**Compact alignment stage, 100 mm table**

**Who needs it**
- Builders of printing, bonding and inspection machines, who fit it under a camera to line up a panel, mask or wafer.
- It is a motorised stage that shifts a small table in X and Y and turns it.

**Performance**
- Travel ±5 mm in X and Y, and ±3° of rotation. Turned 3°, it still moves ±3 mm each way.
- Payload 5 kg, table horizontal. Speed 50 mm/s.
- Holds against a 170 N sideways push in X or Y, undamaged.
- Returns to a position within 2 µm.
- One alignment every 10 s, 16 hours a day, 250 days a year, for five years.

**Fit**
- Table 100 × 100 mm, with four M3 threads on a 60 mm square.
- Height up to 55 mm; plan up to 280 × 230 mm with motors, without lead bends.
- Mass up to 2.2 kg.
- Bolts down from above with M4 screws onto a flat plate, located by two 4 mm pins 80 mm apart.
- 48 V motor supply and 24 V sensor supply from the customer's cabinet.

**Use and service**
- Clean, dry, indoor machines.
- Finds its position after power-up. A dead sensor or pulled plug must stop motion.
- Fitters may run each motor singly, in any order, over its working travel.
- A motor can be changed with the table in place.

**Business**
- 200 a year.
- Works cost up to €2,500 with motors, without cabinet electronics. Tooling up to €5,000 in all.
- We are a precision machinery maker with milling, turning, grinding, sheet metal work and clean assembly. Regular suppliers do castings, extrusions, mouldings, finishes, circuit boards and motion components.

# The design

**Seven million moves, and no cable that flexes**

The duty comes to 360 × 16 × 250 × 5 = 7.2 million alignments. The plain layout is an X slide, a Y slide on it and a turntable on top. Two of its motors ride on moving plates, so their leads flex at every alignment, and the lowest drive carries everything above it. I drop it for a planar layout: three motors fixed to the base all push one table.

Each drive moves a lower slide along the base. A second slide lies across it, with a pivot up to the table. X1 and X2 push along X on opposite sides of the centre, and Y pushes along Y. Equal table-direction travel of X1 and X2 gives X; opposed travel gives rotation.

The pivots lie at (13, −25.5) and its quarter turns. Three would locate the table, but X1's and X2's are diametrically opposite, so the centre of the payload would sit on the edge of the support triangle, and any offset away from Y would hang on the tilting stiffness of the bearings. A fourth, undriven module closes the square. Centred, 5 kg puts about 12 N on each pivot.

At 3° a drive uses up to 25.5 × sin 3° + 13 × (1 − cos 3°) = 1.35 mm. Of its 5 mm, 3.6 remain for X and Y.

**Motor, screw and the force I allow**

A 1 mm lead at 3,000 rpm gives 50 mm/s directly; a finer lead would miss the speed. 170 N needs 170 × 0.001 / (2π × 0.9) = 0.030 N m. A 25 mm square servo motor gives 0.064, which would push with 360 N. I limit the drivers to 0.03 N m, because the guides have to survive a stall. X1 and X2 are to get only 0.017 until the stage is homed and within its working area, a setting still missing from the model. Normal work should take about 24 N, an estimate to be tested.

The 6 mm screw runs in a matched angular contact pair at the motor end. Its other end is free: with a 5 mm core, 59 mm of overhang and rigid bearings, its first bending frequency would be near 1,000 Hz, against 50 turns a second. A double disc coupling joins it to the motor without backlash, and the nut is preloaded. With 17 bits a turn, one encoder count is 0.008 µm.

**The driven guide is larger than the rest**

The screw lies 27.5 mm beside the pivot, and up to 41.3 when the drives, run singly to their stops, have moved the cross slide 13.8. At the full 170 N, a stall there would put 170 × 0.0413 = 7.0 N m of yaw into the lower carriage. The ring stands 24.5 above the screw, which adds up to 4.2 N m of pitch. A standard size 7 carriage has a static moment of only about 2.8 N m. A long size 9 carriage has a static moment of 18.6 N m, so it keeps a factor of 1.7 even if it takes all the pitch. The idle slide and the four cross slides carry smaller moments and stay at size 7, which saves height and money.

**Two carriages, back to back**

The lower carriage faces up and the upper one faces down, so a single plate between them would hide one set of screws. I split it. An aluminium nut bracket, or on the idle slide a spring arm, goes on the lower carriage and a 4.7 mm steel saddle on the upper one, joined by screws reached from above. The saddle swivels about a middle dowel by 0.15 / 13.5 = 11 mrad each way, so each cross rail can be clocked square before it is tightened.

Each pivot is a crossed roller ring, 10 × 21 × 5, in the table's underside. Plain bushes would be cheaper but need running clearance, which shows directly as position error. Four supports under a stiff table are one too many, so a washer under each ring is ground to bring the rings level within 0.005 mm.

**One spring for three screws**

A tension spring pulls the idle slide along Y. Drive Y takes that pull. The remaining couple has a 51 mm arm and lands on X1 and X2, which also stand 51 apart, so each of them takes the same force. The spring is 52 mm long at centre and 34 free, at 0.25 N/mm: 4.5 N, and 3.3 to 5.8 N over the working area.

**Homing in any order**

The idle slide travels X1 + X2 − Y, so three drives jogged singly can send it 15 mm each way. Its buffers meet at 15.5 and metal at 16.25, where the 22.5 mm carriage reaches the end of its 55 mm rail. Driven slides have limit sensors at 5.25, buffers at 6 and metal at 7.5.

Nine slotted sensors sit on one board in the base, and a steel flag hangs from each nut bracket. No sensor or lead moves. The home beam is shaded over half the stroke, so the controller knows which way to go. It takes home only where the beam turns from shaded to clear, which a dead sensor can't show. It stops the drives if homing runs to a limit, or if the home signal later disagrees with the encoder anywhere but right at the beam's edge. Outputs conduct only while the beam is clear, so a lost limit signal reads as a limit reached.

**Metal and shop**

Base and table hold about 170 cm³ of metal. In steel they would weigh 170 × (7.85 − 2.7) = 0.88 kg more and take the stage to about 2.7 kg, so they are 6061, as are the drive and nut brackets. Saddles, bars and posts are C45: they are small, and the saddles and posts have ground faces.

At 200 stages a year, casting tools for brackets and plates would eat the tooling budget, and every bore would still need machining. I mill from stock and use one set of drive parts three times. Motor wall, floor and bearing housing are one milled piece, because the coupling allows only 0.03 mm of offset.

**Putting it together**

Pins and lower rails go on first, each rail against the outer flank of its seat, then the sensor board from below and the slide plates. The drives follow in the order X2, Y, X1, since each bracket blocks the way in of the screw before it. For each one I fit the screw, lock nut and coupling, then the motor on its plate, shifted in its play until the coupling slides freely. Cross slides come next and are clocked square. The table is lowered onto tapered posts, and the spring is hooked last.

**Against the brief**

- Travel ±5 mm and ±3°: met. At 3°, ±3.6 mm remains: met.
- 5 kg: met with its centre within the four pivots; even 50 N over one of them is small against carriages rated 980 N or more, and with a cross slide 13.8 mm out it makes 0.7 N m against 2.8.
- 50 mm/s: met at 3,000 rpm, the motor's rated speed, with nothing to spare.
- 170 N push: to be tested. Through the table's centre along X, two drives take 85 N each; more than 25.5 mm off centre, one of them gets over 170 N and may give way. Along Y, drive Y takes 170 N plus up to 6 from the spring, or 0.028 N m even without screw friction, and X1 and X2 take about 85 N each from the couple. The upper carriage is weakest, with an estimated static factor of 1.6 when its rail stands 6 mm off centre, and at full force it would fall under 1 at the 13.8 mm that single running can reach. So X1 and X2 need a lower torque limit until the stage is homed and within its working area; drive Y keeps its own, as its cross slide never passes 6 mm. A centred push puts 85 N on X1 and X2 in any position, and the spring up to 4.5 + 15.5 × 0.25 = 8.4 N, so the lower limit must still hold 94 N. I choose 0.017 N m, which gives 0.017 × 2π × 0.9 / 0.001 = 96 N, where the carriage should keep a factor of at least 1.6 × 6 / 13.8 × 170 / 96 = 1.23. This limit has still to be tried against seals and spring. Whether the push must also be held further off centre, or off centre at all during single running, is a question for the buyer before release, as it would take larger upper guides.
- 2 µm return: to be tested. If seal drag exceeds the spring's 3 N, only the nut's preload removes play; if that falls short, the seals must be lighter.
- Five-year duty: to be tested. No lead flexes, but the spring's hooks see about 960 MPa (1.12 × 32 × 5.8 × 1.75 / (π × 0.5³) + 4 × 5.8 / (π × 0.5²), with 1.12 for the wire's curvature). Their fatigue life has to be worked out for this wire; if it is too short, the spring needs thicker wire and wider coils.
- Table 100 mm square with M3 on 60: met.
- Height 50 mm of 55, plan 247 × 200 of 280 × 230: met.
- Mass: estimated 1.8 kg; to be weighed.
- Mounting: met for the screws. One M4 screw lies under the table's edge and three close to the ball nuts, so the slides are run up to 5 mm aside to reach them. The 4 mm pin holes are 80 apart, but both are round and could bind; one has to become a slot.
- 48 V supply: met, with 48 V motors. 24 V supply: missed as drawn. Nine sensor LEDs in series drop about 9 × 1.2 = 11 V, and the board needs a resistor for the other 13 V, 1.3 kΩ at 10 mA.
- Clean, dry use: met, but there are no covers and the nuts have no wipers, so dust would shorten their life.
- Homing: met. Stop on a lost signal: met for a pulled plug, a limit sensor that goes dark, or a home sensor that dies on a homed stage while its beam is clear; missed for a home sensor that is dead before homing or dies during it, which reads as shaded and stops the drives only when homing runs to a limit, and for one that dies while shaded, which stops them only at the next pass through mid stroke. To close this gap the stage would have to home without that sensor, perhaps on a limit sensor, whose beam is clear in normal work. That has still to be worked out, and the model doesn't have it.
- Motors run singly: travel met, as 3 × 5 = 15 mm stays short of the idle buffers at 15.5; the lower torque limit for X1 and X2 has yet to be set. With all three at their limit sensors, the idle slide would press its buffer by 0.25 mm.
- Motor change with the table on: met, as the coupling's clamp screw lies 57 mm from the centre and the table's edge, with the table turned square, reaches 55 at most. Changing X2's screw means removing Y's bracket, and the sensor board needs the stage off the machine.
- Cost: not costed. Milling without tools, repeated drive modules and small guides where they suffice all serve it. Before release, parts and assembly have to be priced against €2,500, and fixtures against €5,000.

design.py (build123d, millimetres) builds the pieces and their assembly, and ends with product, the parts list, where each made piece names the folder of its shop programs. Part 1 of 2:

FILE: design.py
"""XY-theta alignment stage with a 100 mm table: three ball screw drives and one idle module in a pinwheel."""

import math
from types import SimpleNamespace

from build123d import *


# Places are given for drive X1; the other modules are the same, turned about Z.
DRIVE_TURNS = {"X1": 0, "X2": 180, "Y": 270}
IDLE_TURN = 90
TURNS = [*DRIVE_TURNS.values(), IDLE_TURN]
PIVOT_X, PIVOT_Y = 13, -25.5
AXIS_Y, AXIS_Z = -53, 20.5  # the ball screw's axis
# Each drive works within 5 each way. That moves the table 5 in X and Y, or turns it 3 degrees anywhere within 3.6 of the centre.
# The idle slide travels X1 + X2 - Y and has room for all 15, so the drives may be homed or jogged singly, in any order.
LIMIT, STROKE, OVERRUN = 5.25, 6, 7.5  # each way to a drive's limit sensor, its buffer, and metal behind the buffer
IDLE_STROKE, IDLE_OVERRUN = 15.5, 16.25  # each way to the idle slide's buffer, and metal behind it
LEAD_IN = 0.3  # chamfer of bores and spigots
SLIP = 0.04  # play of a spigot in its bore
GUIDE_ROOM = 0.2  # a slot is this much wider than its rail or carriage; where it must square them up, one flank is the datum
PRESS = 0.02  # interference of dowels and posts
DOWEL_SLIP = 0.02  # reamed over size where the part comes off its dowels
NIP = 0.2  # gap under a cover or retainer, so that its screws clamp the bearing
SLOT_DEPTH = 0.5  # shoulders that square up rails and carriages

# ISO 4762 screws: pitch, clearance hole, head diameter, hexagon
PITCH = {1.6: 0.35, 2: 0.4, 2.5: 0.45, 3: 0.5, 4: 0.7}
CLEAR = {2: 2.4, 2.5: 2.9, 3: 3.4, 4: 4.5}
HEAD = {1.6: 3, 2: 3.8, 2.5: 4.5, 3: 5.5, 4: 7}
KEY = {1.6: 1.5, 2: 1.5, 2.5: 2, 3: 2.5, 4: 3}
COUNTERBORE = {2: 4.2, 3: 6, 4: 8}

# Base
BASE_T, BASE_R = 8, 3
BASE_DRIVEN, BASE_IDLE = 65, 55  # centre to a driven edge, and to the idle one
NOTCH_X, NOTCH_Y, NOTCH_R = -51, -35, 5.5  # room for a bracket's wall
MOUNT_INSET = 5
MOUNT_HOLES = [(BASE_IDLE - MOUNT_INSET, 0), (0, BASE_DRIVEN - MOUNT_INSET), (MOUNT_INSET - BASE_DRIVEN, 0), (0, MOUNT_INSET - BASE_DRIVEN)]
MOUNT_SINK = 4.5  # the heads of the machine's M4 screws lie under the base's top
LOCATE_D, LOCATE_PITCH, LOCATE_DEPTH = 4, 80, 5  # dowel holes in the underside
STOP_D, STOP_L, STOP_TOP = 4, 16, 18.5
STOP_PITCH, STOP_Y = 46, -39.5
STOPS = [(PIVOT_X + side * STOP_PITCH / 2, STOP_Y) for side in (-1, 1)]

LIGHT = SimpleNamespace(rail_w=7, rail_h=4.8, waist=5.8, pitch=15, screw=2, sink=2.3, height=8, gap=1.5, width=17, length=22.5, block=13.5, along=8, across=12, thread=2.5)
HEAVY = SimpleNamespace(rail_w=9, rail_h=6.5, waist=7.4, pitch=20, screw=3, sink=3.5, height=10, gap=2, width=20, length=39.9, block=29.9, along=16, across=15, thread=3)
LOWER_RAIL_L, UPPER_RAIL_L = 55, 50
DRIVEN_RAIL_HOLES, IDLE_RAIL_HOLES, UPPER_RAIL_HOLES = 3, 4, 3
DRIVEN_SEAT = 1  # depth of a driven rail's seat, whose outer flank is the datum
DRIVEN_RAIL_Z, IDLE_RAIL_Z = BASE_T - DRIVEN_SEAT, BASE_T - SLOT_DEPTH
MODULE_GAP = -PIVOT_Y + PIVOT_X  # from a pivot, along its rail, to the rail of the module behind it

# Slide plate: the part of the nut bracket and the spring arm that sits on the lower carriage
SADDLE_Z = 22  # its top
SLIDE_W, SLIDE_INNER = 31, 11  # the inner side is cut back for the next module to pass, but for one ear
EAR_L = 4.5
JOINT_ALONG, JOINT_ACROSS, JOINT_THREAD = 15.5, 27, 4.3  # three screws between slide plate and cross saddle
JOINT_DOWEL_D, JOINT_DOWEL_L, JOINT_DOWEL_IN = 2.5, 6, 3.7
TRIM_HOLE = 2.8  # the saddle swivels 11 mrad each way about its middle dowel, and is squared before its screws are tightened

# Nut bracket: slide plate, and beside the carriage a skirt that is its datum shoulder and holds the buffers
DRIVEN_T, DRIVEN_SINK, DRIVEN_COUNTERBORE = SADDLE_Z - DRIVEN_RAIL_Z - HEAVY.height, 3.5, 5.8
NOSE_X, NOSE_Y = 19.5, -1  # the idle slide's buffer meets X1's nose
TAIL_X, TAIL_YS, TAIL_R = -14.75, (-6, 9), 3.2  # carries the flag
SKIRT_L, SKIRT_Y, SKIRT_H = STOP_PITCH - STOP_D - 2 * OVERRUN, -18, 13
BUFFER_D, BUFFER_L, BUFFER_Y, BUFFER_Z = 6, 6, STOP_Y - PIVOT_Y, -9.3  # in line with the stop pins
BUFFER_SEAT = BUFFER_L - (OVERRUN - STROKE)
BUFFER_GRIP = 0.1  # the pockets are this much under the buffers' size

# Spring arm's slide plate
IDLE_T, IDLE_SINK, IDLE_INNER, IDLE_EAR_T = SADDLE_Z - IDLE_RAIL_Z - LIGHT.height + SLOT_DEPTH, 2.5, 10.5, 4
IDLE_BUFFER_D, IDLE_BUFFER_L, IDLE_BUFFER_Z = 5, 5, -3.25  # in line with the rail
IDLE_BUFFER_SEAT = IDLE_BUFFER_L - (IDLE_OVERRUN - IDLE_STROKE)

# Cross saddle
SADDLE_L, SADDLE_T, SADDLE_FLANGE, SADDLE_PAD, SADDLE_SINK = 20, 4.7, 2.5, 22.6, 2.2
UPPER_RAIL_Z = SADDLE_Z + SADDLE_T - SLOT_DEPTH + LIGHT.height

# Pivot bar, post, ring, retainer and cap
BAR_Z = UPPER_RAIL_Z - SLOT_DEPTH
BAR_W, BAR_T, BAR_CORNER = 11, 4.5, 2
TABLE_SIDE, TABLE_T, TABLE_R, HEIGHT = 100, 8, 3, 50
TABLE_Z = HEIGHT - TABLE_T
TABLE_HOLE_PITCH, CAP_HOLE = 60, 14
RING_BORE, RING_OD, RING_B = 10, 21, 5  # crossed roller ring
RING_ROLLERS, RING_ROLLER = 14.7, 2  # pitch circle and roller
RING_INNER_SHOULDER, RING_OUTER_SHOULDER, RING_RELIEF = 12.5, 17, 0.5
RETAINER_D, RETAINER_T, RETAINER_SPIGOT, RETAINER_PCD, RETAINER_THREAD = 31, 2.5, 0.7, 25.5, 4.4  # screws through the table pass its rim
SUNK_HEAD = 4.48  # ISO 10642 M2: the heads lie flush, clear of the pivot bar
RETAINER_Z = TABLE_Z - NIP
RING_Z = RETAINER_Z + RETAINER_SPIGOT
RING_SEAT = RING_Z + RING_B - TABLE_Z
WASHER_BORE, WASHER_T = 10.1, 1.5
POST_Z = BAR_Z + BAR_T
POST_SPIGOT_D, POST_SPIGOT_L = 6, 3.5
POST_SLIP, POST_TAPER, POST_TAPER_L = 0.02, 0.45, 1.2  # the ring slides on and off by hand; the cap's clamping holds it
POST_SHOULDER = RING_Z - WASHER_T - POST_Z
POST_H = POST_SHOULDER + WASHER_T + RING_B - 0.4  # short of the ring's top, so that the cap clamps the ring
POST_RECESS_D, POST_RECESS, POST_M3, POST_M2 = 8, 2, 4.3, 3.8
CAP_D, CAP_T, CAP_SPIGOT, CAP_SINK = RING_INNER_SHOULDER, 2.2, 2.1, 3
CAP_Z = RING_Z + RING_B

# Servo motor, 25 mm frame: pilot 20, two M3 on a 28 circle, shaft 5 x 14
MOTOR_X = -61  # its flange face
MOTOR_SIDE, MOTOR_L, MOTOR_CORNER = 25, 62.5, 2.5
MOTOR_REAR, MOTOR_REAR_EDGE = 24, 0.8  # the encoder cover is drafted
MOTOR_FRAME_L, MOTOR_WAIST_L, MOTOR_WAIST = 35.5, 3.5, 24.2
MOTOR_PILOT_D, MOTOR_PILOT_L, MOTOR_PCD, MOTOR_THREAD = 20, 2.5, 28, 7
MOTOR_FLANGE_L, MOTOR_SEAM, MOTOR_SEAM_DEPTH = 8, 0.4, 0.3  # seam between front bracket and frame
MOTOR_SHAFT_D, MOTOR_SHAFT_L = 5, 14  # ends with the coupling's hub
ROTOR_D, ROTOR_FROM, ROTOR_L, ROTOR_TAIL = 12, 7, 24, 52
COVER_SCREW_Y, COVER_SCREW_Z, COVER_SCREW_ROOM, COVER_SCREW_DEPTH = 6.5, 10, 6.5, 3.5
OUTLET_X, OUTLET_L, OUTLET_H, OUTLET_OUT, OUTLET_R = -36.5, 10, 19, 3, 1.5
WIRE_D, WIRE_PITCH, SLEEVE_FROM, SLEEVE_L = 1.1, 2.3, 18.5, 1
POWER_X, POWER_D, ENCODER_X, ENCODER_D, STUB_END = -46.5, 5, -58, 3.5, 23
GROMMET_D, GROMMET_L, GROMMET_FLANGE, GROMMET_SCREWS = 4.6, 4, 16, 11
MOTOR_HOLE = MOTOR_PCD / 2 * math.cos(math.radians(45))

# Motor plate
PLATE_H, PLATE_T = 35, 4.5
PLATE_SCREW_Y, PLATE_SCREW_Z = 19, 30
PLATE_BORE, PLATE_RECESS, PLATE_SPIGOT, PLATE_SINK, PLATE_COUNTERBORE = 10, 2.7, 1.5, 3.2, 5.8

# Drive bracket: motor wall, floor and bearing housing, measured from the wall's outer face
BRACKET_X = MOTOR_X + PLATE_T
BRACKET_L, BRACKET_W = 35, 24
WALL_T, WALL_BORE = 5, 14
FLOOR_T = 4
HOUSING_L, HOUSING_TOP = 10.5, 10
FOOT_X, FOOT_ALONG, FOOT_ACROSS = 14, 11, 18
FOOT_DOWEL_D, FOOT_DOWEL_L, FOOT_DOWEL_IN, FOOT_DOWEL_XS = 3, 8, 5, (9.5, 29.5)
FOOT_DOWEL_DEPTH = 3.5
BEARING_BORE, BEARING_OD, BEARING_B = 4, 11, 4  # matched angular contact pair, back to back
BEARING_BALLS, BEARING_BALL, SHOULDER_BORE = 7.5, 1.6, 9
COVER_SIDE, COVER_T, COVER_CORNER, COVER_SPIGOT, COVER_PCD, COVER_THREAD = 19, 3, 1.5, 1.2, 18, 5.8
COVER_HOLE = COVER_PCD / 2 * math.cos(math.radians(45))
COVER_X = BRACKET_X + BRACKET_L + NIP
SEAT_DEPTH = 2 * BEARING_B + COVER_SPIGOT - NIP
SHOULDER_X = COVER_X - COVER_SPIGOT  # the screw's collar bears on the inner ring here
SPACER_D, SPACER_BORE, SPACER_L = 6, 4.1, 2
LOCK_NUT_AF, LOCK_NUT_L, LOCK_NUT_PITCH = 8, 4, 0.5
LOCK_NUT_X = SHOULDER_X - 2 * BEARING_B - SPACER_L

# Coupling
COUPLING_X, COUPLING_D, COUPLING_L = -53, 12, 16
HUB_L, DISC_L, DISC_D, HUB_SLIT = 6, 0.6, 11, 0.5
DISC_BORE = 5.6  # disc packs and middle ring are clear of both shafts
CLAMP_Y, CLAMP_Z, CLAMP_FROM_END = -4, 1.2, 3

# Ball screw 6 x 1 with flanged nut, measured from its collar's shoulder
SCREW_D, SCREW_LEAD, SCREW_L = 6, 1, 59
COLLAR_D, COLLAR_L = 8, 6
JOURNAL_L, JOURNAL_THREAD, DRIVE_END_D, DRIVE_END_L = 14.5, 5.5, 3, 6  # the drive end is as long as the coupling's hub
HOLD_KEY, HOLD_KEY_DEPTH = 1.5, 2  # a key in the drive end holds the screw while its lock nut is tightened
NUT_X = 16  # the flange's seat
NUT_D, NUT_L, FLANGE_D, FLANGE_T, FLANGE_FLATS, NUT_PCD = 11, 17, 23, 3.5, 15, 17
NUT_HOLES = [(sy * NUT_PCD / 2 * math.cos(math.radians(30)), sz * NUT_PCD / 2 * math.sin(math.radians(30))) for sy in (-1, 1) for sz in (-1, 1)]
BLOCK_L, BLOCK_W, BLOCK_THREAD = 12, 21, 7.5  # the nut bracket's head
NUT_BORE = NUT_D + 0.4  # the nut finds the screw's axis before its flange is tightened
FLANGE_ROOM = FLANGE_D + 0.8  # hollow in the skirt
BLEND_R = 3.5

# Preload spring with its bracket, adjusting screw, arm and post
SPRING_X, SPRING_Z = 44, 16
SPRING_D, SPRING_WIRE = 4, 0.5
ANCHOR_Y, ANCHOR_L = -54.5, 20  # under the adjusting screw's head
EYE_D, EYE_T, EYE_L, EYE_FROM_TIP = 1.6, 1.2, 4, 1.6
UPRIGHT_Y, UPRIGHT_T, UPRIGHT_W, UPRIGHT_H = -45, 4, 8, 12.5
SHOE_L, SHOE_W, SHOE_T, SHOE_R = 16, 14, 2.5, 1
SHOE_SCREW_X, SHOE_SCREW_YS = 6.5, (-8.5, -0.5)  # from the spring's axis and the upright's face
ARM_W, ARM_T, ARM_PAST = 9, 3, 3.5
HOOK_POST_Y, HOOK_POST_D, HOOK_NECK_D, HOOK_NECK_L, HOOK_POST_L = 16, 3, 2, 1.1, 7.5
HOOK_HEAD_D, HOOK_HEAD_T = 4, 0.8
HOOK_R = (SPRING_D - SPRING_WIRE) / 2
HOOK_INSIDE = HOOK_R - SPRING_WIRE / 2
EYE_Y = ANCHOR_Y + ANCHOR_L - EYE_FROM_TIP
NEAR_HOOK_Y = EYE_Y + EYE_D / 2 + math.sqrt(HOOK_INSIDE**2 - (EYE_T / 2) ** 2)
FAR_HOOK_Y = HOOK_POST_Y + HOOK_NECK_D / 2 - HOOK_INSIDE

# Flags and sensors
FLAG_T, FLAG_R, FLAG_W, FLAG_BLADE, FLAG_BLADE_H, FLAG_DROP = 0.5, 0.5, 4.5, 5.5, 5, 16.3
FLAG_X, FLAG_Y, FLAG_HEEL, FLAG_SCREW_YS = -12.5, 12.5, -5.5, (-3, 2.5)  # from the pivot
SENSOR_L, SENSOR_W, SENSOR_H, SENSOR_SLOT, SENSOR_FLOOR = 2.6, 5.5, 4, 3, 1.2
SENSOR_Y = PIVOT_Y + FLAG_Y
HOME_X = PIVOT_X + FLAG_X - FLAG_BLADE / 2  # shaded from mid stroke to the limit on the motor's side
LIMIT_XS = [PIVOT_X + FLAG_X + side * (FLAG_BLADE / 2 + LIMIT) for side in (-1, 1)]  # shaded from the limit to past the buffer

# Sensor board: it lies in a pocket of the base's underside, under a window, and its tail runs to the rear edge
BOARD_T, BOARD_SIDE, BOARD_R, BOARD_INSIDE_R, BOARD_PLAY, BOARD_HOLE = 1, 41, 2.75, 1, 0.5, 2.2
POCKET_DEPTH = 3.5
WINDOW, WINDOW_R = 34, 6
NECK_X, NECK_W, JOG_Y = -3, 10, 37.5  # between two screws of X2's rail, then round the mounting hole
SOCKET_X, SOCKET_W, SOCKET_L, SOCKET_H, SOCKET_PINS, SOCKET_PITCH = -18, 17, 4.05, 4.25, 11, 1.25  # JST GH, side entry
SOCKET_BAY_W, SOCKET_BAY_L, SOCKET_BAY_R = 23, 10, 3.2
SOCKET_SCREW_Y, SOCKET_SCREW_PITCH = 48, 16
BOARD_END = BASE_DRIVEN - BOARD_PLAY
SOCKET_Y = BOARD_END - 0.8 - SOCKET_L / 2  # its solder tabs keep clear of the board's edge

LOW = (Align.CENTER, Align.CENTER, Align.MIN)
HIGH = (Align.CENTER, Align.CENTER, Align.MAX)


def turned(points, turns):
    """The points of drive X1, repeated for the modules at these turns."""
    return [Vector(*p).rotate(Axis.Z, turn) for turn in turns for p in points]


def grid(along, across, x=0, y=0):
    return [(x + i * along / 2, y + j * across / 2) for i in (-1, 1) for j in (-1, 1)]


def row(pitch, count):
    return [(k - (count - 1) / 2) * pitch for k in range(count)]


def rounded(corners):
    """A face from corners (x, y) or (x, y, radius)."""
    with BuildSketch() as outline:
        with BuildLine():
            Polyline(*[c[:2] for c in corners], close=True)
        make_face()
        for c in corners:
            if len(c) > 2:
                fillet(outline.vertices().sort_by_distance((*c[:2], 0))[0], c[2])
    return outline.sketch


def half_section(points):
    """The half section (radius, z) of a round piece."""
    return Plane.XZ * rounded(points)


def blind_thread(d, depth):
    """A tapped hole, with its core drilled two pitches deeper."""
    Hole(d / 2, depth)
    Hole((d - PITCH[d]) / 2, depth + 2 * PITCH[d])


def seat(d, depth=None):
    """A bore with its lead-in."""
    Hole(d / 2, depth)
    Cone(d / 2, d / 2 + LEAD_IN, LEAD_IN, align=HIGH, mode=Mode.SUBTRACT)


BASE_OUTLINE = [
    (NOTCH_X, -BASE_DRIVEN), (BASE_IDLE, -BASE_DRIVEN, BASE_R), (BASE_IDLE, -NOTCH_Y), (-NOTCH_X, -NOTCH_Y + BASE_IDLE + NOTCH_X, NOTCH_R),
    (-NOTCH_X, BASE_DRIVEN), (NOTCH_Y, BASE_DRIVEN), (NOTCH_Y, -NOTCH_X, NOTCH_R), (-BASE_DRIVEN, -NOTCH_X),
    (-BASE_DRIVEN, NOTCH_Y), (NOTCH_X, NOTCH_Y, NOTCH_R),
]
SOCKET_BAY = [
    (SOCKET_X - SOCKET_BAY_W / 2, BASE_DRIVEN + SOCKET_BAY_L), (SOCKET_X - SOCKET_BAY_W / 2, BASE_DRIVEN - SOCKET_BAY_L, SOCKET_BAY_R),
    (SOCKET_X + SOCKET_BAY_W / 2, BASE_DRIVEN - SOCKET_BAY_L, SOCKET_BAY_R), (SOCKET_X + SOCKET_BAY_W / 2, BASE_DRIVEN + SOCKET_BAY_L),
]
HEAD_EDGE, NECK_XS, JOG_YS = BOARD_SIDE / 2, [NECK_X + x for x in row(NECK_W, 2)], [JOG_Y + y for y in row(NECK_W, 2)]
BAY_XS = [SOCKET_X + x for x in row(SOCKET_BAY_W - 2 * BOARD_PLAY, 2)]
BOARD_OUTLINE = [
    (-HEAD_EDGE, -HEAD_EDGE, BOARD_R), (HEAD_EDGE, -HEAD_EDGE, BOARD_R), (HEAD_EDGE, HEAD_EDGE, BOARD_R), (NECK_XS[1], HEAD_EDGE, BOARD_INSIDE_R),
    (NECK_XS[1], JOG_YS[1], BOARD_R), (BAY_XS[1], JOG_YS[1], BOARD_INSIDE_R), (BAY_XS[1], BOARD_END, BOARD_INSIDE_R), (BAY_XS[0], BOARD_END, BOARD_INSIDE_R),
    (BAY_XS[0], JOG_YS[0], BOARD_R), (NECK_XS[0], JOG_YS[0], BOARD_INSIDE_R), (NECK_XS[0], HEAD_EDGE, BOARD_INSIDE_R), (-HEAD_EDGE, HEAD_EDGE, BOARD_R),
]
DRIVEN_RAIL_SCREWS = [(PIVOT_X + x, PIVOT_Y) for x in row(HEAVY.pitch, DRIVEN_RAIL_HOLES)]
IDLE_RAIL_SCREWS = [(PIVOT_X + x, PIVOT_Y) for x in row(LIGHT.pitch, IDLE_RAIL_HOLES)]
RAIL_SEATS = [(HEAVY, DRIVEN_SEAT, DRIVE_TURNS.values()), (LIGHT, SLOT_DEPTH, [IDLE_TURN])]
FOOT_SCREWS = grid(FOOT_ALONG, FOOT_ACROSS, BRACKET_X + FOOT_X, AXIS_Y)
FOOT_DOWELS = [(BRACKET_X + x, AXIS_Y) for x in FOOT_DOWEL_XS]
SENSOR_SCREWS = grid(*[BOARD_SIDE - 2 * BOARD_R] * 2)
SOCKET_SCREWS = [(SOCKET_X + x, SOCKET_SCREW_Y) for x in row(SOCKET_SCREW_PITCH, 2)]
SHOE_SCREWS = [(SPRING_X + SHOE_SCREW_X, UPRIGHT_Y + y) for y in SHOE_SCREW_YS]
PIVOTS = turned([(PIVOT_X, PIVOT_Y)], TURNS)
RETAINER_SCREWS = grid(*[RETAINER_PCD * math.cos(math.radians(45))] * 2)


def make_base():
    driven = DRIVE_TURNS.values()
    with BuildPart() as base:
        extrude(rounded(BASE_OUTLINE), BASE_T, dir=(0, 0, 1))
        top = Plane.XY.offset(BASE_T)
        for guide, depth, turns in RAIL_SEATS:  # each rail lies against its seat's outer flank
            with BuildSketch(top):
                with Locations(*[Rot(0, 0, turn) * Pos(PIVOT_X, PIVOT_Y + GUIDE_ROOM / 2) for turn in turns]):
                    SlotCenterToCenter(LOWER_RAIL_L + 1, guide.rail_w + GUIDE_ROOM)
            extrude(amount=-depth, mode=Mode.SUBTRACT)
        with BuildSketch():  # pocket for the sensor board
            add(rounded(BOARD_OUTLINE))
            offset(amount=BOARD_PLAY)
        extrude(amount=POCKET_DEPTH, mode=Mode.SUBTRACT)
        with BuildSketch():  # window for its sensors and bay for its socket
            RectangleRounded(WINDOW, WINDOW, WINDOW_R)
            add(rounded(SOCKET_BAY))
        extrude(amount=BASE_T, mode=Mode.SUBTRACT)
        with Locations(top):
            with Locations(*MOUNT_HOLES):
                CounterBoreHole(CLEAR[4] / 2, COUNTERBORE[4] / 2, MOUNT_SINK)
            with Locations(*turned(STOPS, driven)):
                seat(STOP_D - PRESS)
            with Locations(*turned(FOOT_DOWELS, driven)):
                seat(FOOT_DOWEL_D - PRESS)
            with Locations(*turned(FOOT_SCREWS, driven), *turned(DRIVEN_RAIL_SCREWS, driven)):
                Hole(3 / 2)
            with Locations(*SHOE_SCREWS):
                Hole(2.5 / 2)
            with Locations(*turned(IDLE_RAIL_SCREWS, [IDLE_TURN]), *SENSOR_SCREWS, *SOCKET_SCREWS):
                Hole(2 / 2)
        with Locations(*[Pos(x, 0) * Rot(180, 0, 0) for x in row(LOCATE_PITCH, 2)]):
            seat(LOCATE_D, LOCATE_DEPTH)
    return base.part


def make_table():
    with BuildPart() as table:
        with BuildSketch():
            RectangleRounded(TABLE_SIDE, TABLE_SIDE, TABLE_R)
        extrude(amount=TABLE_T)
        with Locations(*grid(TABLE_HOLE_PITCH, TABLE_HOLE_PITCH)):
            Hole(3 / 2)
        with Locations(*[Pos(p) * Rot(180, 0, 0) for p in PIVOTS]):
            seat(RING_OD, RING_SEAT)
            Hole(RING_OUTER_SHOULDER / 2, RING_SEAT + RING_RELIEF)
            Hole(CAP_HOLE / 2)
            with Locations(*RETAINER_SCREWS):
                blind_thread(2, RETAINER_THREAD)
    return table.part


def make_drive_bracket():
    """Origin on the screw's axis, in the wall's outer face."""
    sole, housing = BASE_T - AXIS_Z, BRACKET_L - HOUSING_L
    with BuildPart() as bracket:
        with BuildSketch(Plane.XZ):
            with BuildLine():
                Polyline((0, -PLATE_H / 2), (WALL_T, -PLATE_H / 2), (WALL_T, sole), (BRACKET_L, sole), (BRACKET_L, HOUSING_TOP), (housing, HOUSING_TOP),
                         (housing, sole + FLOOR_T), (WALL_T, sole + FLOOR_T), (WALL_T, PLATE_H / 2), (0, PLATE_H / 2), close=True)
            make_face()
        extrude(amount=BRACKET_W / 2, both=True)
        with Locations(Plane.YZ.offset(BRACKET_L)):
            seat(BEARING_OD, SEAT_DEPTH)
            Hole(SHOULDER_BORE / 2, HOUSING_L)
            with GridLocations(2 * COVER_HOLE, 2 * COVER_HOLE, 2, 2):
                blind_thread(2.5, COVER_THREAD)
        with Locations(Plane.ZY):
            seat(WALL_BORE, WALL_T)
            with GridLocations(PLATE_SCREW_Z, PLATE_SCREW_Y, 2, 2):
                Hole(2.5 / 2, WALL_T)
        with Locations(Pos(0, 0, sole) * Rot(180, 0, 0)):
            with Locations(*grid(FOOT_ALONG, FOOT_ACROSS, FOOT_X)):
                Hole(CLEAR[3] / 2, FLOOR_T)
            with Locations((FOOT_DOWEL_XS[0], 0)):
                seat(FOOT_DOWEL_D + DOWEL_SLIP, FLOOR_T)
            with Locations((FOOT_DOWEL_XS[1], 0)):
                seat(FOOT_DOWEL_D + DOWEL_SLIP, FOOT_DOWEL_DEPTH)
    return bracket.part


def make_motor_plate():
    """The motor's flange lies on z = 0, the spigot points up into the bracket's wall; x is the long side."""
    with BuildPart() as plate:
        Box(PLATE_H, MOTOR_SIDE, PLATE_T, align=LOW)
        with Locations((0, 0, PLATE_T)):
            Cylinder((WALL_BORE - SLIP) / 2, PLATE_SPIGOT, align=LOW)
            chamfer(plate.edges().sort_by(Axis.Z)[-1], LEAD_IN)
            with GridLocations(PLATE_SCREW_Z, PLATE_SCREW_Y, 2, 2):
                Hole(CLEAR[2.5] / 2)
            with GridLocations(2 * MOTOR_HOLE, 2 * MOTOR_HOLE, 2, 2):  # the counterbores break out of the sides
                CounterBoreHole(CLEAR[3] / 2, PLATE_COUNTERBORE / 2, PLATE_SINK)
        with Locations(Rot(180, 0, 0)):
            seat(MOTOR_PILOT_D, PLATE_RECESS)
            Hole(PLATE_BORE / 2)
    return plate.part


def make_bearing_cover():
    """The face that meets the housing lies on z = 0, with the spigot above it."""
    with BuildPart() as cover:
        with BuildSketch():
            RectangleRounded(COVER_SIDE, COVER_SIDE, COVER_CORNER)
        extrude(amount=-COVER_T)
        Cylinder((BEARING_OD - SLIP) / 2, COVER_SPIGOT, align=LOW)  # presses the outer rings
        chamfer(cover.edges().sort_by(Axis.Z)[-1], LEAD_IN)
        Hole(SHOULDER_BORE / 2)
        with GridLocations(2 * COVER_HOLE, 2 * COVER_HOLE, 2, 2):
            Hole(CLEAR[2.5] / 2)
    return cover.part


def make_bearing_spacer():
    with BuildPart() as spacer:
        Cylinder(SPACER_D / 2, SPACER_L, align=LOW)
        Hole(SPACER_BORE / 2)
    return spacer.part


JOINT_SCREWS = [(x, -JOINT_ACROSS / 2) for x in row(JOINT_ALONG, 2)] + [(-JOINT_ALONG / 2, JOINT_ACROSS / 2)]
JOINT_DOWELS = [(0, 0), (0, -JOINT_ACROSS / 2)]


def ear(inner):
    """Corners of the ear for the saddle's inner screw, from an inner edge toward the motor."""
    tip = EAR_L - SADDLE_L / 2
    return [(tip + SLIDE_W / 2 - inner, inner, BLEND_R), (tip, SLIDE_W / 2), (-SADDLE_L / 2, SLIDE_W / 2)]


def slide_plate_features(guide, counterbore, sink):
    """Screws for the lower carriage, dowels and threads for the cross saddle."""
    with GridLocations(guide.along, guide.across, 2, 2):
        CounterBoreHole(CLEAR[guide.screw] / 2, counterbore / 2, sink)
    with Locations(*JOINT_SCREWS[:2]):
        blind_thread(2, JOINT_THREAD)
    with Locations(JOINT_SCREWS[2]):
        Hole(2 / 2)
    with Locations(JOINT_DOWELS[0]):
        seat(JOINT_DOWEL_D - PRESS)
    with Locations(JOINT_DOWELS[1]):
        seat(JOINT_DOWEL_D - PRESS, JOINT_DOWEL_IN)


def end_faces(xs, y, z):
    """Places in a slide's two end faces, with z pointing out of them."""
    return [Pos(x, y, z) * Rot(0, math.copysign(90, x), 0) for x in xs]


NUT_SEAT = (NUT_X - PIVOT_X, AXIS_Y - PIVOT_Y, AXIS_Z - SADDLE_Z)
BLOCK_BACK, BLOCK_INNER = NUT_SEAT[0] - BLOCK_L, NUT_SEAT[1] + BLOCK_W / 2
BLOCK_BOTTOM, BLOCK_TOP = NUT_SEAT[2] - FLANGE_FLATS / 2, NUT_SEAT[2] + FLANGE_FLATS / 2
NUT_BRACKET_OUTLINE = [
    (BLOCK_BACK, NUT_SEAT[1] - BLOCK_W / 2), (NUT_SEAT[0], NUT_SEAT[1] - BLOCK_W / 2), (NUT_SEAT[0], SKIRT_Y), (SKIRT_L / 2, SKIRT_Y),
    (SKIRT_L / 2, NOSE_Y - NOSE_X + SKIRT_L / 2, BLEND_R), (NOSE_X, NOSE_Y), (NOSE_X, SLIDE_INNER), *ear(SLIDE_INNER), (-SADDLE_L / 2, TAIL_YS[1], TAIL_R),
    (TAIL_X, TAIL_YS[1]), (TAIL_X, TAIL_YS[0]), (-SKIRT_L / 2, TAIL_YS[0] - 2, BLEND_R), (-SKIRT_L / 2, SKIRT_Y), (BLOCK_BACK, SKIRT_Y, BLEND_R),
]
BUFFER_FACES = end_faces(row(SKIRT_L, 2), BUFFER_Y, BUFFER_Z)
FLAG_SCREWS = [(FLAG_X, y) for y in FLAG_SCREW_YS]


def make_nut_bracket():
    """Origin under the pivot, in the slide plate's top."""
    inward, outward = (Align.CENTER, Align.MIN), (Align.CENTER, Align.MAX)
    with BuildPart() as bracket:
        extrude(Pos(0, 0, -SKIRT_H) * rounded(NUT_BRACKET_OUTLINE), SKIRT_H, dir=(0, 0, 1))
        with Locations(NUT_SEAT[:2]):  # the head stands above the plate
            Box(BLOCK_L, BLOCK_W, BLOCK_TOP, align=(Align.MAX, Align.CENTER, Align.MIN))
        with Locations((0, -HEAVY.width / 2, -DRIVEN_T)):  # seat and datum shoulder of the carriage
            Box(2 * NOSE_X, SLIDE_W, SKIRT_H, align=(*inward, Align.MAX), mode=Mode.SUBTRACT)
        with Locations((0, SKIRT_Y, BLOCK_BOTTOM)):  # the head's underside
            Box(2 * NOSE_X, SLIDE_W, SKIRT_H, align=(*outward, Align.MAX), mode=Mode.SUBTRACT)
        slide_plate_features(HEAVY, DRIVEN_COUNTERBORE, DRIVEN_SINK)
        with Locations(Plane(NUT_SEAT, x_dir=(0, 1, 0), z_dir=(1, 0, 0))):  # seat of the ball nut
            Cylinder(FLANGE_ROOM / 2, SKIRT_L, align=LOW, mode=Mode.SUBTRACT)
            seat(NUT_BORE, BLOCK_L + 1)
            with Locations(*NUT_HOLES):
                blind_thread(3, BLOCK_THREAD)
        with Locations(*BUFFER_FACES):
            Hole((BUFFER_D - BUFFER_GRIP) / 2, BUFFER_SEAT)
        with Locations(*FLAG_SCREWS):
            Hole(2 / 2)
    return bracket.part


HOOK_POST = (HOOK_POST_Y - PIVOT_X, -SPRING_X - PIVOT_Y)
ARM_END = HOOK_POST[1] - ARM_PAST
IDLE_BACK = SLIDE_INNER + IDLE_OVERRUN - MODULE_GAP  # this end stops on X1's nut bracket
IDLE_FRONT = -AXIS_Y - BRACKET_W / 2 - PIVOT_X - IDLE_OVERRUN  # and this one on X2's bearing housing
SPRING_ARM_OUTLINE = [
    (HOOK_POST[0] - ARM_W / 2, ARM_END), (HOOK_POST[0] + ARM_W / 2, ARM_END), (HOOK_POST[0] + ARM_W / 2, -SLIDE_W / 2, BLEND_R), (IDLE_FRONT, -SLIDE_W / 2),
    (IDLE_FRONT, IDLE_INNER), *ear(IDLE_INNER), (IDLE_BACK, IDLE_INNER), (IDLE_BACK, -SLIDE_W / 2), (HOOK_POST[0] - ARM_W / 2, -SLIDE_W / 2, BLEND_R),
]
IDLE_BUFFER_FACES = end_faces((IDLE_BACK, IDLE_FRONT), 0, IDLE_BUFFER_Z)


def make_spring_arm():
    """Origin under the pivot, in the slide plate's top."""
    with BuildPart() as arm:
        extrude(rounded(SPRING_ARM_OUTLINE), IDLE_T, dir=(0, 0, -1))
        with Locations((0, -SLIDE_W / 2, -ARM_T)):  # the spring passes under the arm
            Box(SLIDE_W, SLIDE_W, IDLE_T, align=(Align.CENTER, Align.MAX, Align.MAX), mode=Mode.SUBTRACT)
        with Locations((0, IDLE_INNER, -IDLE_EAR_T)):  # X2's carriage passes under the ear
            Box(SLIDE_W, SLIDE_W, IDLE_T, align=(Align.CENTER, Align.MIN, Align.MAX), mode=Mode.SUBTRACT)
        with Locations((0, GUIDE_ROOM / 2, -IDLE_T)):  # the carriage lies against its slot's outer flank
            Box(SLIDE_W, LIGHT.width + GUIDE_ROOM, SLOT_DEPTH, align=LOW, mode=Mode.SUBTRACT)
        slide_plate_features(LIGHT, COUNTERBORE[2], IDLE_SINK)
        with Locations(*IDLE_BUFFER_FACES):
            Hole((IDLE_BUFFER_D - BUFFER_GRIP) / 2, IDLE_BUFFER_SEAT)
        with Locations(HOOK_POST):
            seat(HOOK_POST_D)
    return arm.part


SADDLE_OUTLINE = [(-SADDLE_L / 2, -SLIDE_W / 2), (SADDLE_L / 2, -SLIDE_W / 2), (SADDLE_L / 2, IDLE_INNER), *ear(IDLE_INNER)]


def make_cross_saddle():
    with BuildPart() as saddle:
        extrude(rounded(SADDLE_OUTLINE), SADDLE_T, dir=(0, 0, 1))
        with Locations(*[(0, y, SADDLE_FLANGE) for y in row(SADDLE_PAD + SLIDE_W, 2)]):  # flanges for the joint's screws
            Box(SADDLE_L, SLIDE_W, SADDLE_T, align=LOW, mode=Mode.SUBTRACT)
        with Locations((GUIDE_ROOM / 2, 0, SADDLE_T)):  # the carriage lies against the flank on the ear's side
            Box(LIGHT.width + GUIDE_ROOM, SLIDE_W, SLOT_DEPTH, align=HIGH, mode=Mode.SUBTRACT)
        with Locations(*[Pos(x, y) * Rot(180, 0, 0) for x, y in grid(LIGHT.across, LIGHT.along)]):
            CounterBoreHole(CLEAR[2] / 2, COUNTERBORE[2] / 2, SADDLE_SINK)
        with Locations(*JOINT_SCREWS):
            Hole(CLEAR[2] / 2)
        for (x, y), d in zip(JOINT_DOWELS, (JOINT_DOWEL_D + DOWEL_SLIP, TRIM_HOLE)):
            with Locations(Pos(x, y) * Rot(180, 0, 0)):
                seat(d)
    return saddle.part


def make_pivot_bar():
    with BuildPart() as bar:
        Box(UPPER_RAIL_L, BAR_W, BAR_T, align=LOW)
        chamfer(bar.edges().filter_by(Axis.Z), BAR_CORNER)
        Box(UPPER_RAIL_L, LIGHT.rail_w + GUIDE_ROOM, SLOT_DEPTH, align=LOW, mode=Mode.SUBTRACT)
        with Locations((0, 0, BAR_T)):
            seat(POST_SPIGOT_D)
            with GridLocations(2 * LIGHT.pitch, 0, 2, 1):
                Hole(2 / 2)
    return bar.part


def make_pivot_post():
    """The shoulder that sits on the bar lies on z = 0. The rail's middle screw draws the spigot down."""
    spigot, flange, journal = (POST_SPIGOT_D + PRESS) / 2, RING_INNER_SHOULDER / 2, (RING_BORE - POST_SLIP) / 2
    with BuildPart() as post:
        revolve(half_section([(0, -POST_SPIGOT_L), (spigot - LEAD_IN, -POST_SPIGOT_L), (spigot, LEAD_IN - POST_SPIGOT_L), (spigot, 0), (flange, 0), (flange, POST_SHOULDER),
                              (journal, POST_SHOULDER), (journal, POST_H - POST_TAPER_L), (journal - POST_TAPER, POST_H), (0, POST_H)]), Axis.Z)
        with Locations((0, 0, POST_H)):
            seat(POST_RECESS_D, POST_RECESS)
            blind_thread(3, POST_RECESS + POST_M3)
            Hole((2 - PITCH[2]) / 2)
        with Locations((0, 0, -POST_SPIGOT_L)):
            Hole(2 / 2, POST_M2)
    return post.part


def make_height_washer():
    """Ground to suit its module, so that the four rings stand level within 0.005."""
    with BuildPart() as washer:
        Cylinder(RING_INNER_SHOULDER / 2, WASHER_T, align=LOW)
        Hole(WASHER_BORE / 2)
    return washer.part


def make_pivot_cap():
    """The face that clamps the inner ring lies on z = 0."""
    with BuildPart() as cap:
        Cylinder(CAP_D / 2, CAP_T, align=LOW)
        Cylinder((POST_RECESS_D - SLIP) / 2, CAP_SPIGOT, align=HIGH)
        chamfer(cap.edges().sort_by(Axis.Z)[0], LEAD_IN)
        with Locations((0, 0, CAP_T)):
            CounterBoreHole(CLEAR[3] / 2, COUNTERBORE[3] / 2, CAP_SINK)
    return cap.part


def make_ring_retainer():
    with BuildPart() as retainer:
        Cylinder(RETAINER_D / 2, RETAINER_T, align=HIGH)
        Cylinder((RING_OD - SLIP) / 2, RETAINER_SPIGOT, align=LOW)
        Hole(RING_OUTER_SHOULDER / 2)
        with Locations(*[Pos(x, y, -RETAINER_T) * Rot(180, 0, 0) for x, y in RETAINER_SCREWS]):
            CounterSinkHole(CLEAR[2] / 2, SUNK_HEAD / 2, counter_sink_angle=90)
    return retainer.part


SHOE_OUTLINE = [
    (-UPRIGHT_W / 2, UPRIGHT_T - SHOE_L, SHOE_R), (SHOE_W - UPRIGHT_W / 2, UPRIGHT_T - SHOE_L, SHOE_R), (SHOE_W - UPRIGHT_W / 2, UPRIGHT_T, SHOE_R), (-UPRIGHT_W / 2, UPRIGHT_T),
]


def make_spring_bracket():
    """Origin on the base, under the spring's axis, in the upright's front face."""
    with BuildPart() as bracket:
        extrude(rounded(SHOE_OUTLINE), SHOE_T, dir=(0, 0, 1))
        Box(UPRIGHT_W, UPRIGHT_T, UPRIGHT_H, align=(Align.CENTER, Align.MIN, Align.MIN))
        with Locations(*[(SHOE_SCREW_X, y) for y in SHOE_SCREW_YS]):
            Hole(CLEAR[2.5] / 2)
        with Locations(Pos(0, 0, SPRING_Z - BASE_T) * Rot(90, 0, 0)):  # the adjusting screw slides; its nuts set it, so the spring isn't twisted
            Hole(CLEAR[4] / 2)
    return bracket.part


HOOK_NECK_Z = SPRING_Z - SADDLE_Z


def make_spring_post():
    """Its head rests on the arm at z = 0; the spring's hook lies in the neck."""
    with BuildPart() as post:
        Cylinder((HOOK_POST_D + PRESS) / 2, HOOK_POST_L, align=HIGH)
        chamfer(post.edges().filter_by(GeomType.CIRCLE).sort_by(Axis.Z)[0], LEAD_IN)
        Cylinder(HOOK_HEAD_D / 2, HOOK_HEAD_T, align=LOW)
        with BuildSketch(Plane.XZ):
            with Locations((HOOK_NECK_D / 2, HOOK_NECK_Z)):
                Rectangle(HOOK_POST_D, HOOK_NECK_L, align=(Align.MIN, Align.CENTER))
        revolve(axis=Axis.Z, mode=Mode.SUBTRACT)
    return post.part


def make_home_flag():
    """Its foot lies on z = 0; the blade hangs through the base's window into the sensors' slots."""
    near, far = FLAG_Y - FLAG_T / 2, FLAG_Y + FLAG_T / 2
    section = [(FLAG_HEEL, 0), (near, 0, FLAG_R), (near, -FLAG_DROP), (far, -FLAG_DROP), (far, FLAG_T, FLAG_R + FLAG_T), (FLAG_HEEL, FLAG_T)]
    with BuildPart() as flag:
        extrude(Plane.YZ * rounded(section), FLAG_W / 2, both=True)
        with Locations((0, FLAG_Y, -FLAG_DROP)):
            Box(FLAG_BLADE, FLAG_T, FLAG_BLADE_H, align=LOW)
        with Locations(*[(0, y) for y in FLAG_SCREW_YS]):
            Hole(CLEAR[2] / 2)
    return flag.part


def make_sensor_board():
    with BuildPart() as board:
        extrude(rounded(BOARD_OUTLINE), BOARD_T, dir=(0, 0, 1))
        with Locations(*SENSOR_SCREWS, *SOCKET_SCREWS):
            Hole(BOARD_HOLE / 2)
    return board.part


# Bought parts


def make_cap_screw(d, length):
    with BuildPart() as screw:
        Cylinder(HEAD[d] / 2, d, align=LOW)
        chamfer(screw.edges().sort_by(Axis.Z)[-1], d / 12)
        Cylinder(d / 2, length, align=HIGH)
        chamfer(screw.edges().sort_by(Axis.Z)[0], 0.12 * d)
        with BuildSketch(Plane.XY.offset(d)):
            RegularPolygon(KEY[d] / 2, 6, major_radius=False)
        extrude(amount=-0.55 * d, mode=Mode.SUBTRACT)
    return screw.part


def make_countersunk_screw(length):
    """M2; the head's top lies on z = 0."""
    with BuildPart() as screw:
        Cone(2 / 2, SUNK_HEAD / 2, (SUNK_HEAD - 2) / 2, align=HIGH)
        Cylinder(2 / 2, length, align=HIGH)
        chamfer(screw.edges().sort_by(Axis.Z)[0], 0.2)
        with BuildSketch():
            RegularPolygon(1.3 / 2, 6, major_radius=False)
        extrude(amount=-0.9, mode=Mode.SUBTRACT)
    return screw.part


def make_set_screw():  # locks the lock nut; the brass pad under its tip is left out
    with BuildPart() as screw:
        Cylinder(2 / 2, 2, align=HIGH)
        chamfer(screw.edges().sort_by(Axis.Z)[0], 0.24)
        with BuildSketch():
            RegularPolygon(0.9 / 2, 6, major_radius=False)
        extrude(amount=-0.8, mode=Mode.SUBTRACT)
    return screw.part


def make_hexagon_nut(flats, height):
    """Bore M4."""
    corner = flats / 2 / math.cos(math.radians(30))
    with BuildPart() as nut:
        with BuildSketch():
            RegularPolygon(flats / 2, 6, major_radius=False)
        extrude(amount=height)
        revolve(half_section([(2, 0), (flats / 2 - 0.1, 0), (corner + 0.1, 0.45), (corner + 0.1, height - 0.45), (flats / 2 - 0.1, height), (2, height)]), Axis.Z, mode=Mode.INTERSECT)
    return nut.part


def make_lock_nut():
    with BuildPart() as nut:
        add(make_hexagon_nut(LOCK_NUT_AF, LOCK_NUT_L), rotation=(0, 0, 30))
        with Locations(Pos(LOCK_NUT_AF / 2, 0, LOCK_NUT_L / 2) * Rot(0, 90, 0)):
            Hole(2 / 2, LOCK_NUT_AF / 2)
    return nut.part


def make_dowel(d, length):
    with BuildPart() as pin:
        Cylinder(d / 2, length, align=LOW)
        chamfer(pin.edges().filter_by(GeomType.CIRCLE), 0.08 * d)
    return pin.part


def make_buffer(d, length):
    with BuildPart() as buffer:
        Cylinder(d / 2, length, align=LOW)
        chamfer(buffer.edges().filter_by(GeomType.CIRCLE), LEAD_IN)
    return buffer.part


def rail_section(guide, play):
    w, waist, h = guide.rail_w / 2 + play, guide.waist / 2 + play, guide.rail_h
    side = [(w, -play), (w, 0.45 * h), (waist, 0.58 * h), (waist, 0.68 * h), (w, 0.8 * h), (w, 0.95 * h + play), (w - 0.05 * h, h + play)]
    return Plane.YZ * rounded(side + [(-y, z) for y, z in reversed(side)])


def make_rail(guide, length, holes):
    with BuildPart() as rail:
        extrude(rail_section(guide, 0), length / 2, both=True)
        with Locations(*[(x, 0, guide.rail_h) for x in row(guide.pitch, holes)]):
            CounterBoreHole(CLEAR[guide.screw] / 2, COUNTERBORE[guide.screw] / 2, guide.sink)
    return rail.part


def make_carriage(guide):
    """Drawn on its rail, whose underside is z = 0."""
    with BuildPart() as carriage:
        with Locations((0, 0, guide.gap)):
            Box(guide.block, guide.width, guide.height - guide.gap, align=LOW)
            chamfer(carriage.edges().filter_by(Axis.X).group_by(Axis.Z)[-1], 0.15)
            Box(guide.length, guide.width - 0.5, guide.height - guide.gap - 0.3, align=LOW)  # end caps with their seals
        extrude(rail_section(guide, 0.05), guide.length, both=True, mode=Mode.SUBTRACT)
        with Locations(*[(x, y, guide.height) for x, y in grid(guide.along, guide.across)]):
            Hole(guide.screw / 2, guide.thread)
    return carriage.part


def make_ring(inner):
    """Inner or outer ring of the crossed roller bearing."""
    # the row of rollers is a ridge on the inner ring
    p, h, mid = RING_ROLLERS / 2, RING_ROLLER * math.cos(math.radians(45)), RING_B / 2
    if inner:
        face, land, tip = RING_BORE / 2, p - 0.25, p + h
        track = [(land, mid - h), (p, mid - h), (tip, mid), (p, mid + h), (land, mid + h)]
    else:
        face, land, tip = RING_OD / 2, p + 0.25, p + h + 0.05
        track = [(land, mid - h + 0.2), (tip, mid), (land, mid + h - 0.2)]
    with BuildPart() as ring:
        revolve(half_section([(face, 0, 0.2), (land, 0), *track, (land, RING_B), (face, RING_B, 0.2)]), Axis.Z)
    return ring.part


def make_bearing(inner):
    """Inner or outer ring of an angular contact bearing; its open front is at z = 0."""
    # the row of balls is a bead on the inner ring
    face, land = (BEARING_BORE / 2, SPACER_D / 2 + 0.2) if inner else (BEARING_OD / 2, BEARING_BALLS / 2 + 0.4)
    with BuildPart() as ring:
        revolve(half_section([(face, 0, 0.2), (land, 0), (land, BEARING_B), (face, BEARING_B, 0.2)]), Axis.Z)
        with Locations((0, 0, BEARING_B / 2)):
            Torus(BEARING_BALLS / 2, BEARING_BALL / 2 + (0 if inner else 0.03), mode=Mode.ADD if inner else Mode.SUBTRACT)
        if not inner:
            Cylinder((BEARING_BALLS + BEARING_BALL) / 2 - 0.15, BEARING_B / 2, align=LOW, mode=Mode.SUBTRACT)
    return ring.part


def make_ball_screw():
    """Along z from the shoulder."""
    # the ball thread is a plain cylinder
    end, journal, collar, thread = DRIVE_END_D / 2, BEARING_BORE / 2, COLLAR_D / 2, SCREW_D / 2
    tail = -JOURNAL_L - DRIVE_END_L
    with BuildPart() as screw:
        revolve(half_section([(0, tail), (end - LEAD_IN, tail), (end, tail + LEAD_IN), (end, -JOURNAL_L), (journal - LEAD_IN, -JOURNAL_L), (journal, LEAD_IN - JOURNAL_L), (journal, 0),
                              (SPACER_D / 2, 0), (collar, collar - SPACER_D / 2), (collar, COLLAR_L - LEAD_IN), (collar - LEAD_IN, COLLAR_L), (thread, COLLAR_L),
                              (thread, SCREW_L - 0.5), (thread - 0.5, SCREW_L), (0, SCREW_L)]), Axis.Z)
        with BuildSketch(Plane.XY.offset(tail)):
            RegularPolygon(HOLD_KEY / 2, 6, major_radius=False)
        extrude(amount=HOLD_KEY_DEPTH, mode=Mode.SUBTRACT)
    return screw.part


def make_ball_nut():
    """The flange's seat lies on z = 0, the body below it."""
    with BuildPart() as nut:
        with BuildSketch():
            Circle(FLANGE_D / 2)
            Rectangle(FLANGE_FLATS, FLANGE_D, mode=Mode.INTERSECT)
        extrude(amount=FLANGE_T)
        Cylinder(NUT_D / 2, NUT_L - FLANGE_T, align=HIGH)
        chamfer(nut.edges().sort_by(Axis.Z)[0], LEAD_IN)
        Hole(SCREW_D / 2 + 0.05)
        with Locations(*[(z, y) for y, z in NUT_HOLES]):
            Hole(CLEAR[3] / 2)
    return nut.part


CLAMP_XS = (CLAMP_FROM_END, COUPLING_L - CLAMP_FROM_END)


def make_coupling():
    """Along x from the motor's end: two clamp hubs, three disc packs and the two rings between them."""
    with BuildPart() as coupling:
        with BuildSketch(Plane.YZ):
            Circle(COUPLING_D / 2)
        extrude(amount=COUPLING_L)
        chamfer(coupling.edges().filter_by(GeomType.CIRCLE), LEAD_IN)
        for x in (HUB_L, (COUPLING_L - DISC_L) / 2, COUPLING_L - HUB_L - DISC_L):
            with BuildSketch(Plane.YZ.offset(x)):
                Circle(COUPLING_D)
                Circle(DISC_D / 2, mode=Mode.SUBTRACT)
            extrude(amount=DISC_L, mode=Mode.SUBTRACT)
        with Locations(Plane.YZ):
            Hole(MOTOR_SHAFT_D / 2, HUB_L)
            Hole(DRIVE_END_D / 2)
        with Locations(Plane.YZ.offset(HUB_L)):
            Cylinder(DISC_BORE / 2, COUPLING_L - 2 * HUB_L, align=LOW, mode=Mode.SUBTRACT)
        with Locations((0, 0, 0), (COUPLING_L - HUB_L, 0, 0)):
            Box(HUB_L, COUPLING_D, HUB_SLIT, align=(Align.MIN, Align.MAX, Align.CENTER), mode=Mode.SUBTRACT)
        with Locations(*[(x, CLAMP_Y, CLAMP_Z) for x in CLAMP_XS]):
            Cylinder(HEAD[1.6] / 2 + 0.1, COUPLING_D, align=LOW, mode=Mode.SUBTRACT)
            Hole(1.8 / 2, CLAMP_Z)
            Hole(1.6 / 2)
    return coupling.part

MOTOR_HOLES = [(-MOTOR_HOLE, -MOTOR_HOLE), (MOTOR_HOLE, MOTOR_HOLE)]
OUTLET_Y = -MOTOR_SIDE / 2 - OUTLET_OUT / 2
SLEEVE_Y = -SLEEVE_FROM


def make_motor():
    """The flange face lies on x = 0, the body behind it; its leads leave toward -y."""
    side = MOTOR_SIDE / 2
    with BuildPart() as motor:
        with BuildSketch(Plane.YZ.offset(-MOTOR_FRAME_L - MOTOR_WAIST_L)):  # encoder cover
            RectangleRounded(MOTOR_SIDE, MOTOR_SIDE, MOTOR_CORNER)
        with BuildSketch(Plane.YZ.offset(-MOTOR_L)):
            RectangleRounded(MOTOR_REAR, MOTOR_REAR, MOTOR_CORNER)
        loft(ruled=True)
        fillet(motor.faces().sort_by(Axis.X)[0].edges(), MOTOR_REAR_EDGE)
        with BuildSketch(Plane.YZ.offset(-MOTOR_FRAME_L)):
            RectangleRounded(MOTOR_WAIST, MOTOR_WAIST, MOTOR_CORNER)
        extrude(amount=-MOTOR_WAIST_L)
        with BuildSketch(Plane.YZ):
            RectangleRounded(MOTOR_SIDE, MOTOR_SIDE, MOTOR_CORNER)
        extrude(amount=-MOTOR_FRAME_L)
        with BuildSketch(Plane.YZ.offset(-MOTOR_FLANGE_L)):
            Rectangle(2 * MOTOR_SIDE, 2 * MOTOR_SIDE)
            RectangleRounded(MOTOR_SIDE - 2 * MOTOR_SEAM_DEPTH, MOTOR_SIDE - 2 * MOTOR_SEAM_DEPTH, MOTOR_CORNER, mode=Mode.SUBTRACT)
        extrude(amount=-MOTOR_SEAM, mode=Mode.SUBTRACT)
        with BuildSketch(Plane.YZ):
            Circle(MOTOR_PILOT_D / 2)
        extrude(amount=MOTOR_PILOT_L)
        chamfer(motor.edges().sort_by(Axis.X)[-1], LEAD_IN)
        with Locations(Plane.YZ):
            with Locations(*MOTOR_HOLES):
                Hole(3 / 2, MOTOR_THREAD)
            Hole(MOTOR_SHAFT_D / 2 + 0.03, ROTOR_TAIL + 1)
            with Locations((0, 0, 0.05 - ROTOR_FROM)):
                Cylinder(ROTOR_D / 2 + 0.3, ROTOR_L + 0.1, align=HIGH, mode=Mode.SUBTRACT)
        with Locations(*[Pos(COVER_SCREW_DEPTH - MOTOR_L, s * COVER_SCREW_Y, s * COVER_SCREW_Z) * Rot(0, -90, 0) for s in (-1, 1)]):  # the cover's screws
            Cylinder(COVER_SCREW_ROOM / 2, COVER_SCREW_DEPTH, align=LOW, mode=Mode.SUBTRACT)
            Cylinder(HEAD[2] / 2, 2.5, align=LOW)
            with Locations((0, 0, 2.5)):
                Box(0.5, 2.2, 1, align=HIGH, mode=Mode.SUBTRACT)
                Box(2.2, 0.5, 1, align=HIGH, mode=Mode.SUBTRACT)
        with BuildSketch(Plane.XZ.offset(side - 1)):  # outlet of the power wires
            with Locations((OUTLET_X, 0)):
                RectangleRounded(OUTLET_L, OUTLET_H, OUTLET_R)
        extrude(amount=OUTLET_OUT + 1)
        for z in row(WIRE_PITCH, 4):  # U, V, W and earth gather in a sleeve
            with BuildLine() as wire:
                Spline((OUTLET_X - OUTLET_L / 2 + 0.5, OUTLET_Y, z), (POWER_X, SLEEVE_Y - 0.5, z * 0.52), tangents=[(-1, 0, 0), (0, -1, 0)])
            with BuildSketch(Plane(wire.line @ 0, z_dir=(-1, 0, 0))):
                Circle(WIRE_D / 2)
            sweep(path=wire.line)
        with BuildSketch(Plane.XZ.offset(-SLEEVE_Y)):
            with Locations((POWER_X, 0)):
                Circle(POWER_D / 2)
        extrude(amount=SLEEVE_L)
        with BuildSketch(Plane.XZ.offset(side - 1)):  # the encoder lead leaves through a grommet with a screwed flange
            with Locations((ENCODER_X, 0)):
                SlotOverall(GROMMET_FLANGE, GROMMET_D + 0.4, rotation=90)
        extrude(amount=1.2)
        with Locations(Pos(ENCODER_X, -side, 0) * Rot(90, 0, 0)):
            Cylinder(GROMMET_D / 2, GROMMET_L, align=LOW)
            with GridLocations(0, GROMMET_SCREWS, 1, 2):
                Cylinder(HEAD[1.6] / 2, 1, align=LOW)
    return motor.part


def make_rotor():
    with BuildPart() as rotor:
        with BuildSketch(Plane.YZ.offset(-ROTOR_TAIL)):
            Circle(MOTOR_SHAFT_D / 2)
        extrude(amount=ROTOR_TAIL + MOTOR_SHAFT_L)
        chamfer(rotor.edges().sort_by(Axis.X)[-1], LEAD_IN)
        with BuildSketch(Plane.YZ.offset(-ROTOR_FROM)):  # magnets
            Circle(ROTOR_D / 2)
        extrude(amount=-ROTOR_L)
    return rotor.part


def make_adjusting_screw():
    """An M4 cap screw with a flat eye at its tip."""
    with BuildPart() as screw:
        add(make_cap_screw(4, ANCHOR_L))
        with Locations(*[(0, side * (EYE_T / 2 + 1), -ANCHOR_L) for side in (-1, 1)]):
            Box(4, 2, EYE_L, align=LOW, mode=Mode.SUBTRACT)
        with Locations(Pos(0, 0, EYE_FROM_TIP - ANCHOR_L) * Rot(90, 0, 0)):
            Hole(EYE_D / 2)
    return screw.part


def make_spring():
    """Along z from the near hook's centre, as fitted; the hooks stand at right angles."""
    # the 52 coils are a plain tube and the open hooks are closed rings
    span = FAR_HOOK_Y - NEAR_HOOK_Y
    with BuildPart() as spring:
        with BuildSketch(Plane.XY.offset(HOOK_R)):
            Circle(SPRING_D / 2)
            Circle(SPRING_D / 2 - SPRING_WIRE, mode=Mode.SUBTRACT)
        extrude(amount=span - 2 * HOOK_R)
        for place in (Rot(0, 90, 0), Pos(0, 0, span) * Rot(0, 0, 90) * Rot(0, -90, 0)):
            with Locations(place):
                Torus(HOOK_R, SPRING_WIRE / 2)
                with Locations((-HOOK_R - SPRING_WIRE / 3, 0, 0)):
                    Cylinder(SPRING_WIRE / 2.2, 2 * HOOK_R)
    return spring.part


def make_sensor():
    """Origin on the board, under the beam; the flag runs along x."""
    with BuildPart() as sensor:
        Box(SENSOR_L, SENSOR_W, SENSOR_H, align=LOW)
        with Locations((0, 0, SENSOR_FLOOR)):
            Box(SENSOR_L, SENSOR_SLOT, SENSOR_H, align=LOW, mode=Mode.SUBTRACT)
    return sensor.part


def make_socket():
    """A row of pins, off the middle of a mouth that opens toward +y, so that the plug fits one way only."""
    with BuildPart() as socket:
        Box(SOCKET_W, SOCKET_L, SOCKET_H, align=LOW)
        with BuildSketch(Plane((0, SOCKET_L / 2, SOCKET_H / 2), x_dir=(1, 0, 0), z_dir=(0, 1, 0))):
            Rectangle(SOCKET_W - 2, SOCKET_H - 1.4)
            with Locations(*[(x, 0.5) for x in row(SOCKET_PITCH, SOCKET_PINS)]):
                Rectangle(0.3, 0.6, mode=Mode.SUBTRACT)
        extrude(amount=1 - SOCKET_L, mode=Mode.SUBTRACT)
    return socket.part


if __name__ == "__main__":
    modules = [Rot(0, 0, turn) for turn in TURNS]
    drives, idle = modules[:3], modules[3]
    slides = [m * Pos(PIVOT_X, PIVOT_Y) for m in modules]
    axes = [m * Pos(0, AXIS_Y, AXIS_Z) for m in drives]
    outward, backward, down, rearward, frontward = Rot(0, 90, 0), Rot(0, -90, 0), Rot(180, 0, 0), Rot(-90, 0, 0), Rot(90, 0, 0)
    across = Rot(0, 0, 90)
    upper_guide = Pos(0, 0, UPPER_RAIL_Z) * across * down
    plates = [s * Pos(0, 0, SADDLE_Z) for s in slides]
    bearings = [a * place for a in axes for place in (Pos(SHOULDER_X, 0, 0) * backward, Pos(SHOULDER_X - 2 * BEARING_B, 0, 0) * outward)]
    lock_nut_place = Pos(LOCK_NUT_X, 0, 0) * backward
    spring_axis = Pos(SPRING_X, 0, SPRING_Z)
    board_z = POCKET_DEPTH - BOARD_T

    base, table, drive_bracket, motor_plate = make_base(), make_table(), make_drive_bracket(), make_motor_plate()
    bearing_cover, bearing_spacer, nut_bracket, spring_arm = make_bearing_cover(), make_bearing_spacer(), make_nut_bracket(), make_spring_arm()
    cross_saddle, pivot_bar, pivot_post, pivot_cap = make_cross_saddle(), make_pivot_bar(), make_pivot_post(), make_pivot_cap()
    height_washer, ring_retainer, spring_bracket, spring_post = make_height_washer(), make_ring_retainer(), make_spring_bracket(), make_spring_post()
    home_flag, sensor_board, sensor, socket = make_home_flag(), make_sensor_board(), make_sensor(), make_socket()
    driven_rail, idle_rail = make_rail(HEAVY, LOWER_RAIL_L, DRIVEN_RAIL_HOLES), make_rail(LIGHT, LOWER_RAIL_L, IDLE_RAIL_HOLES)
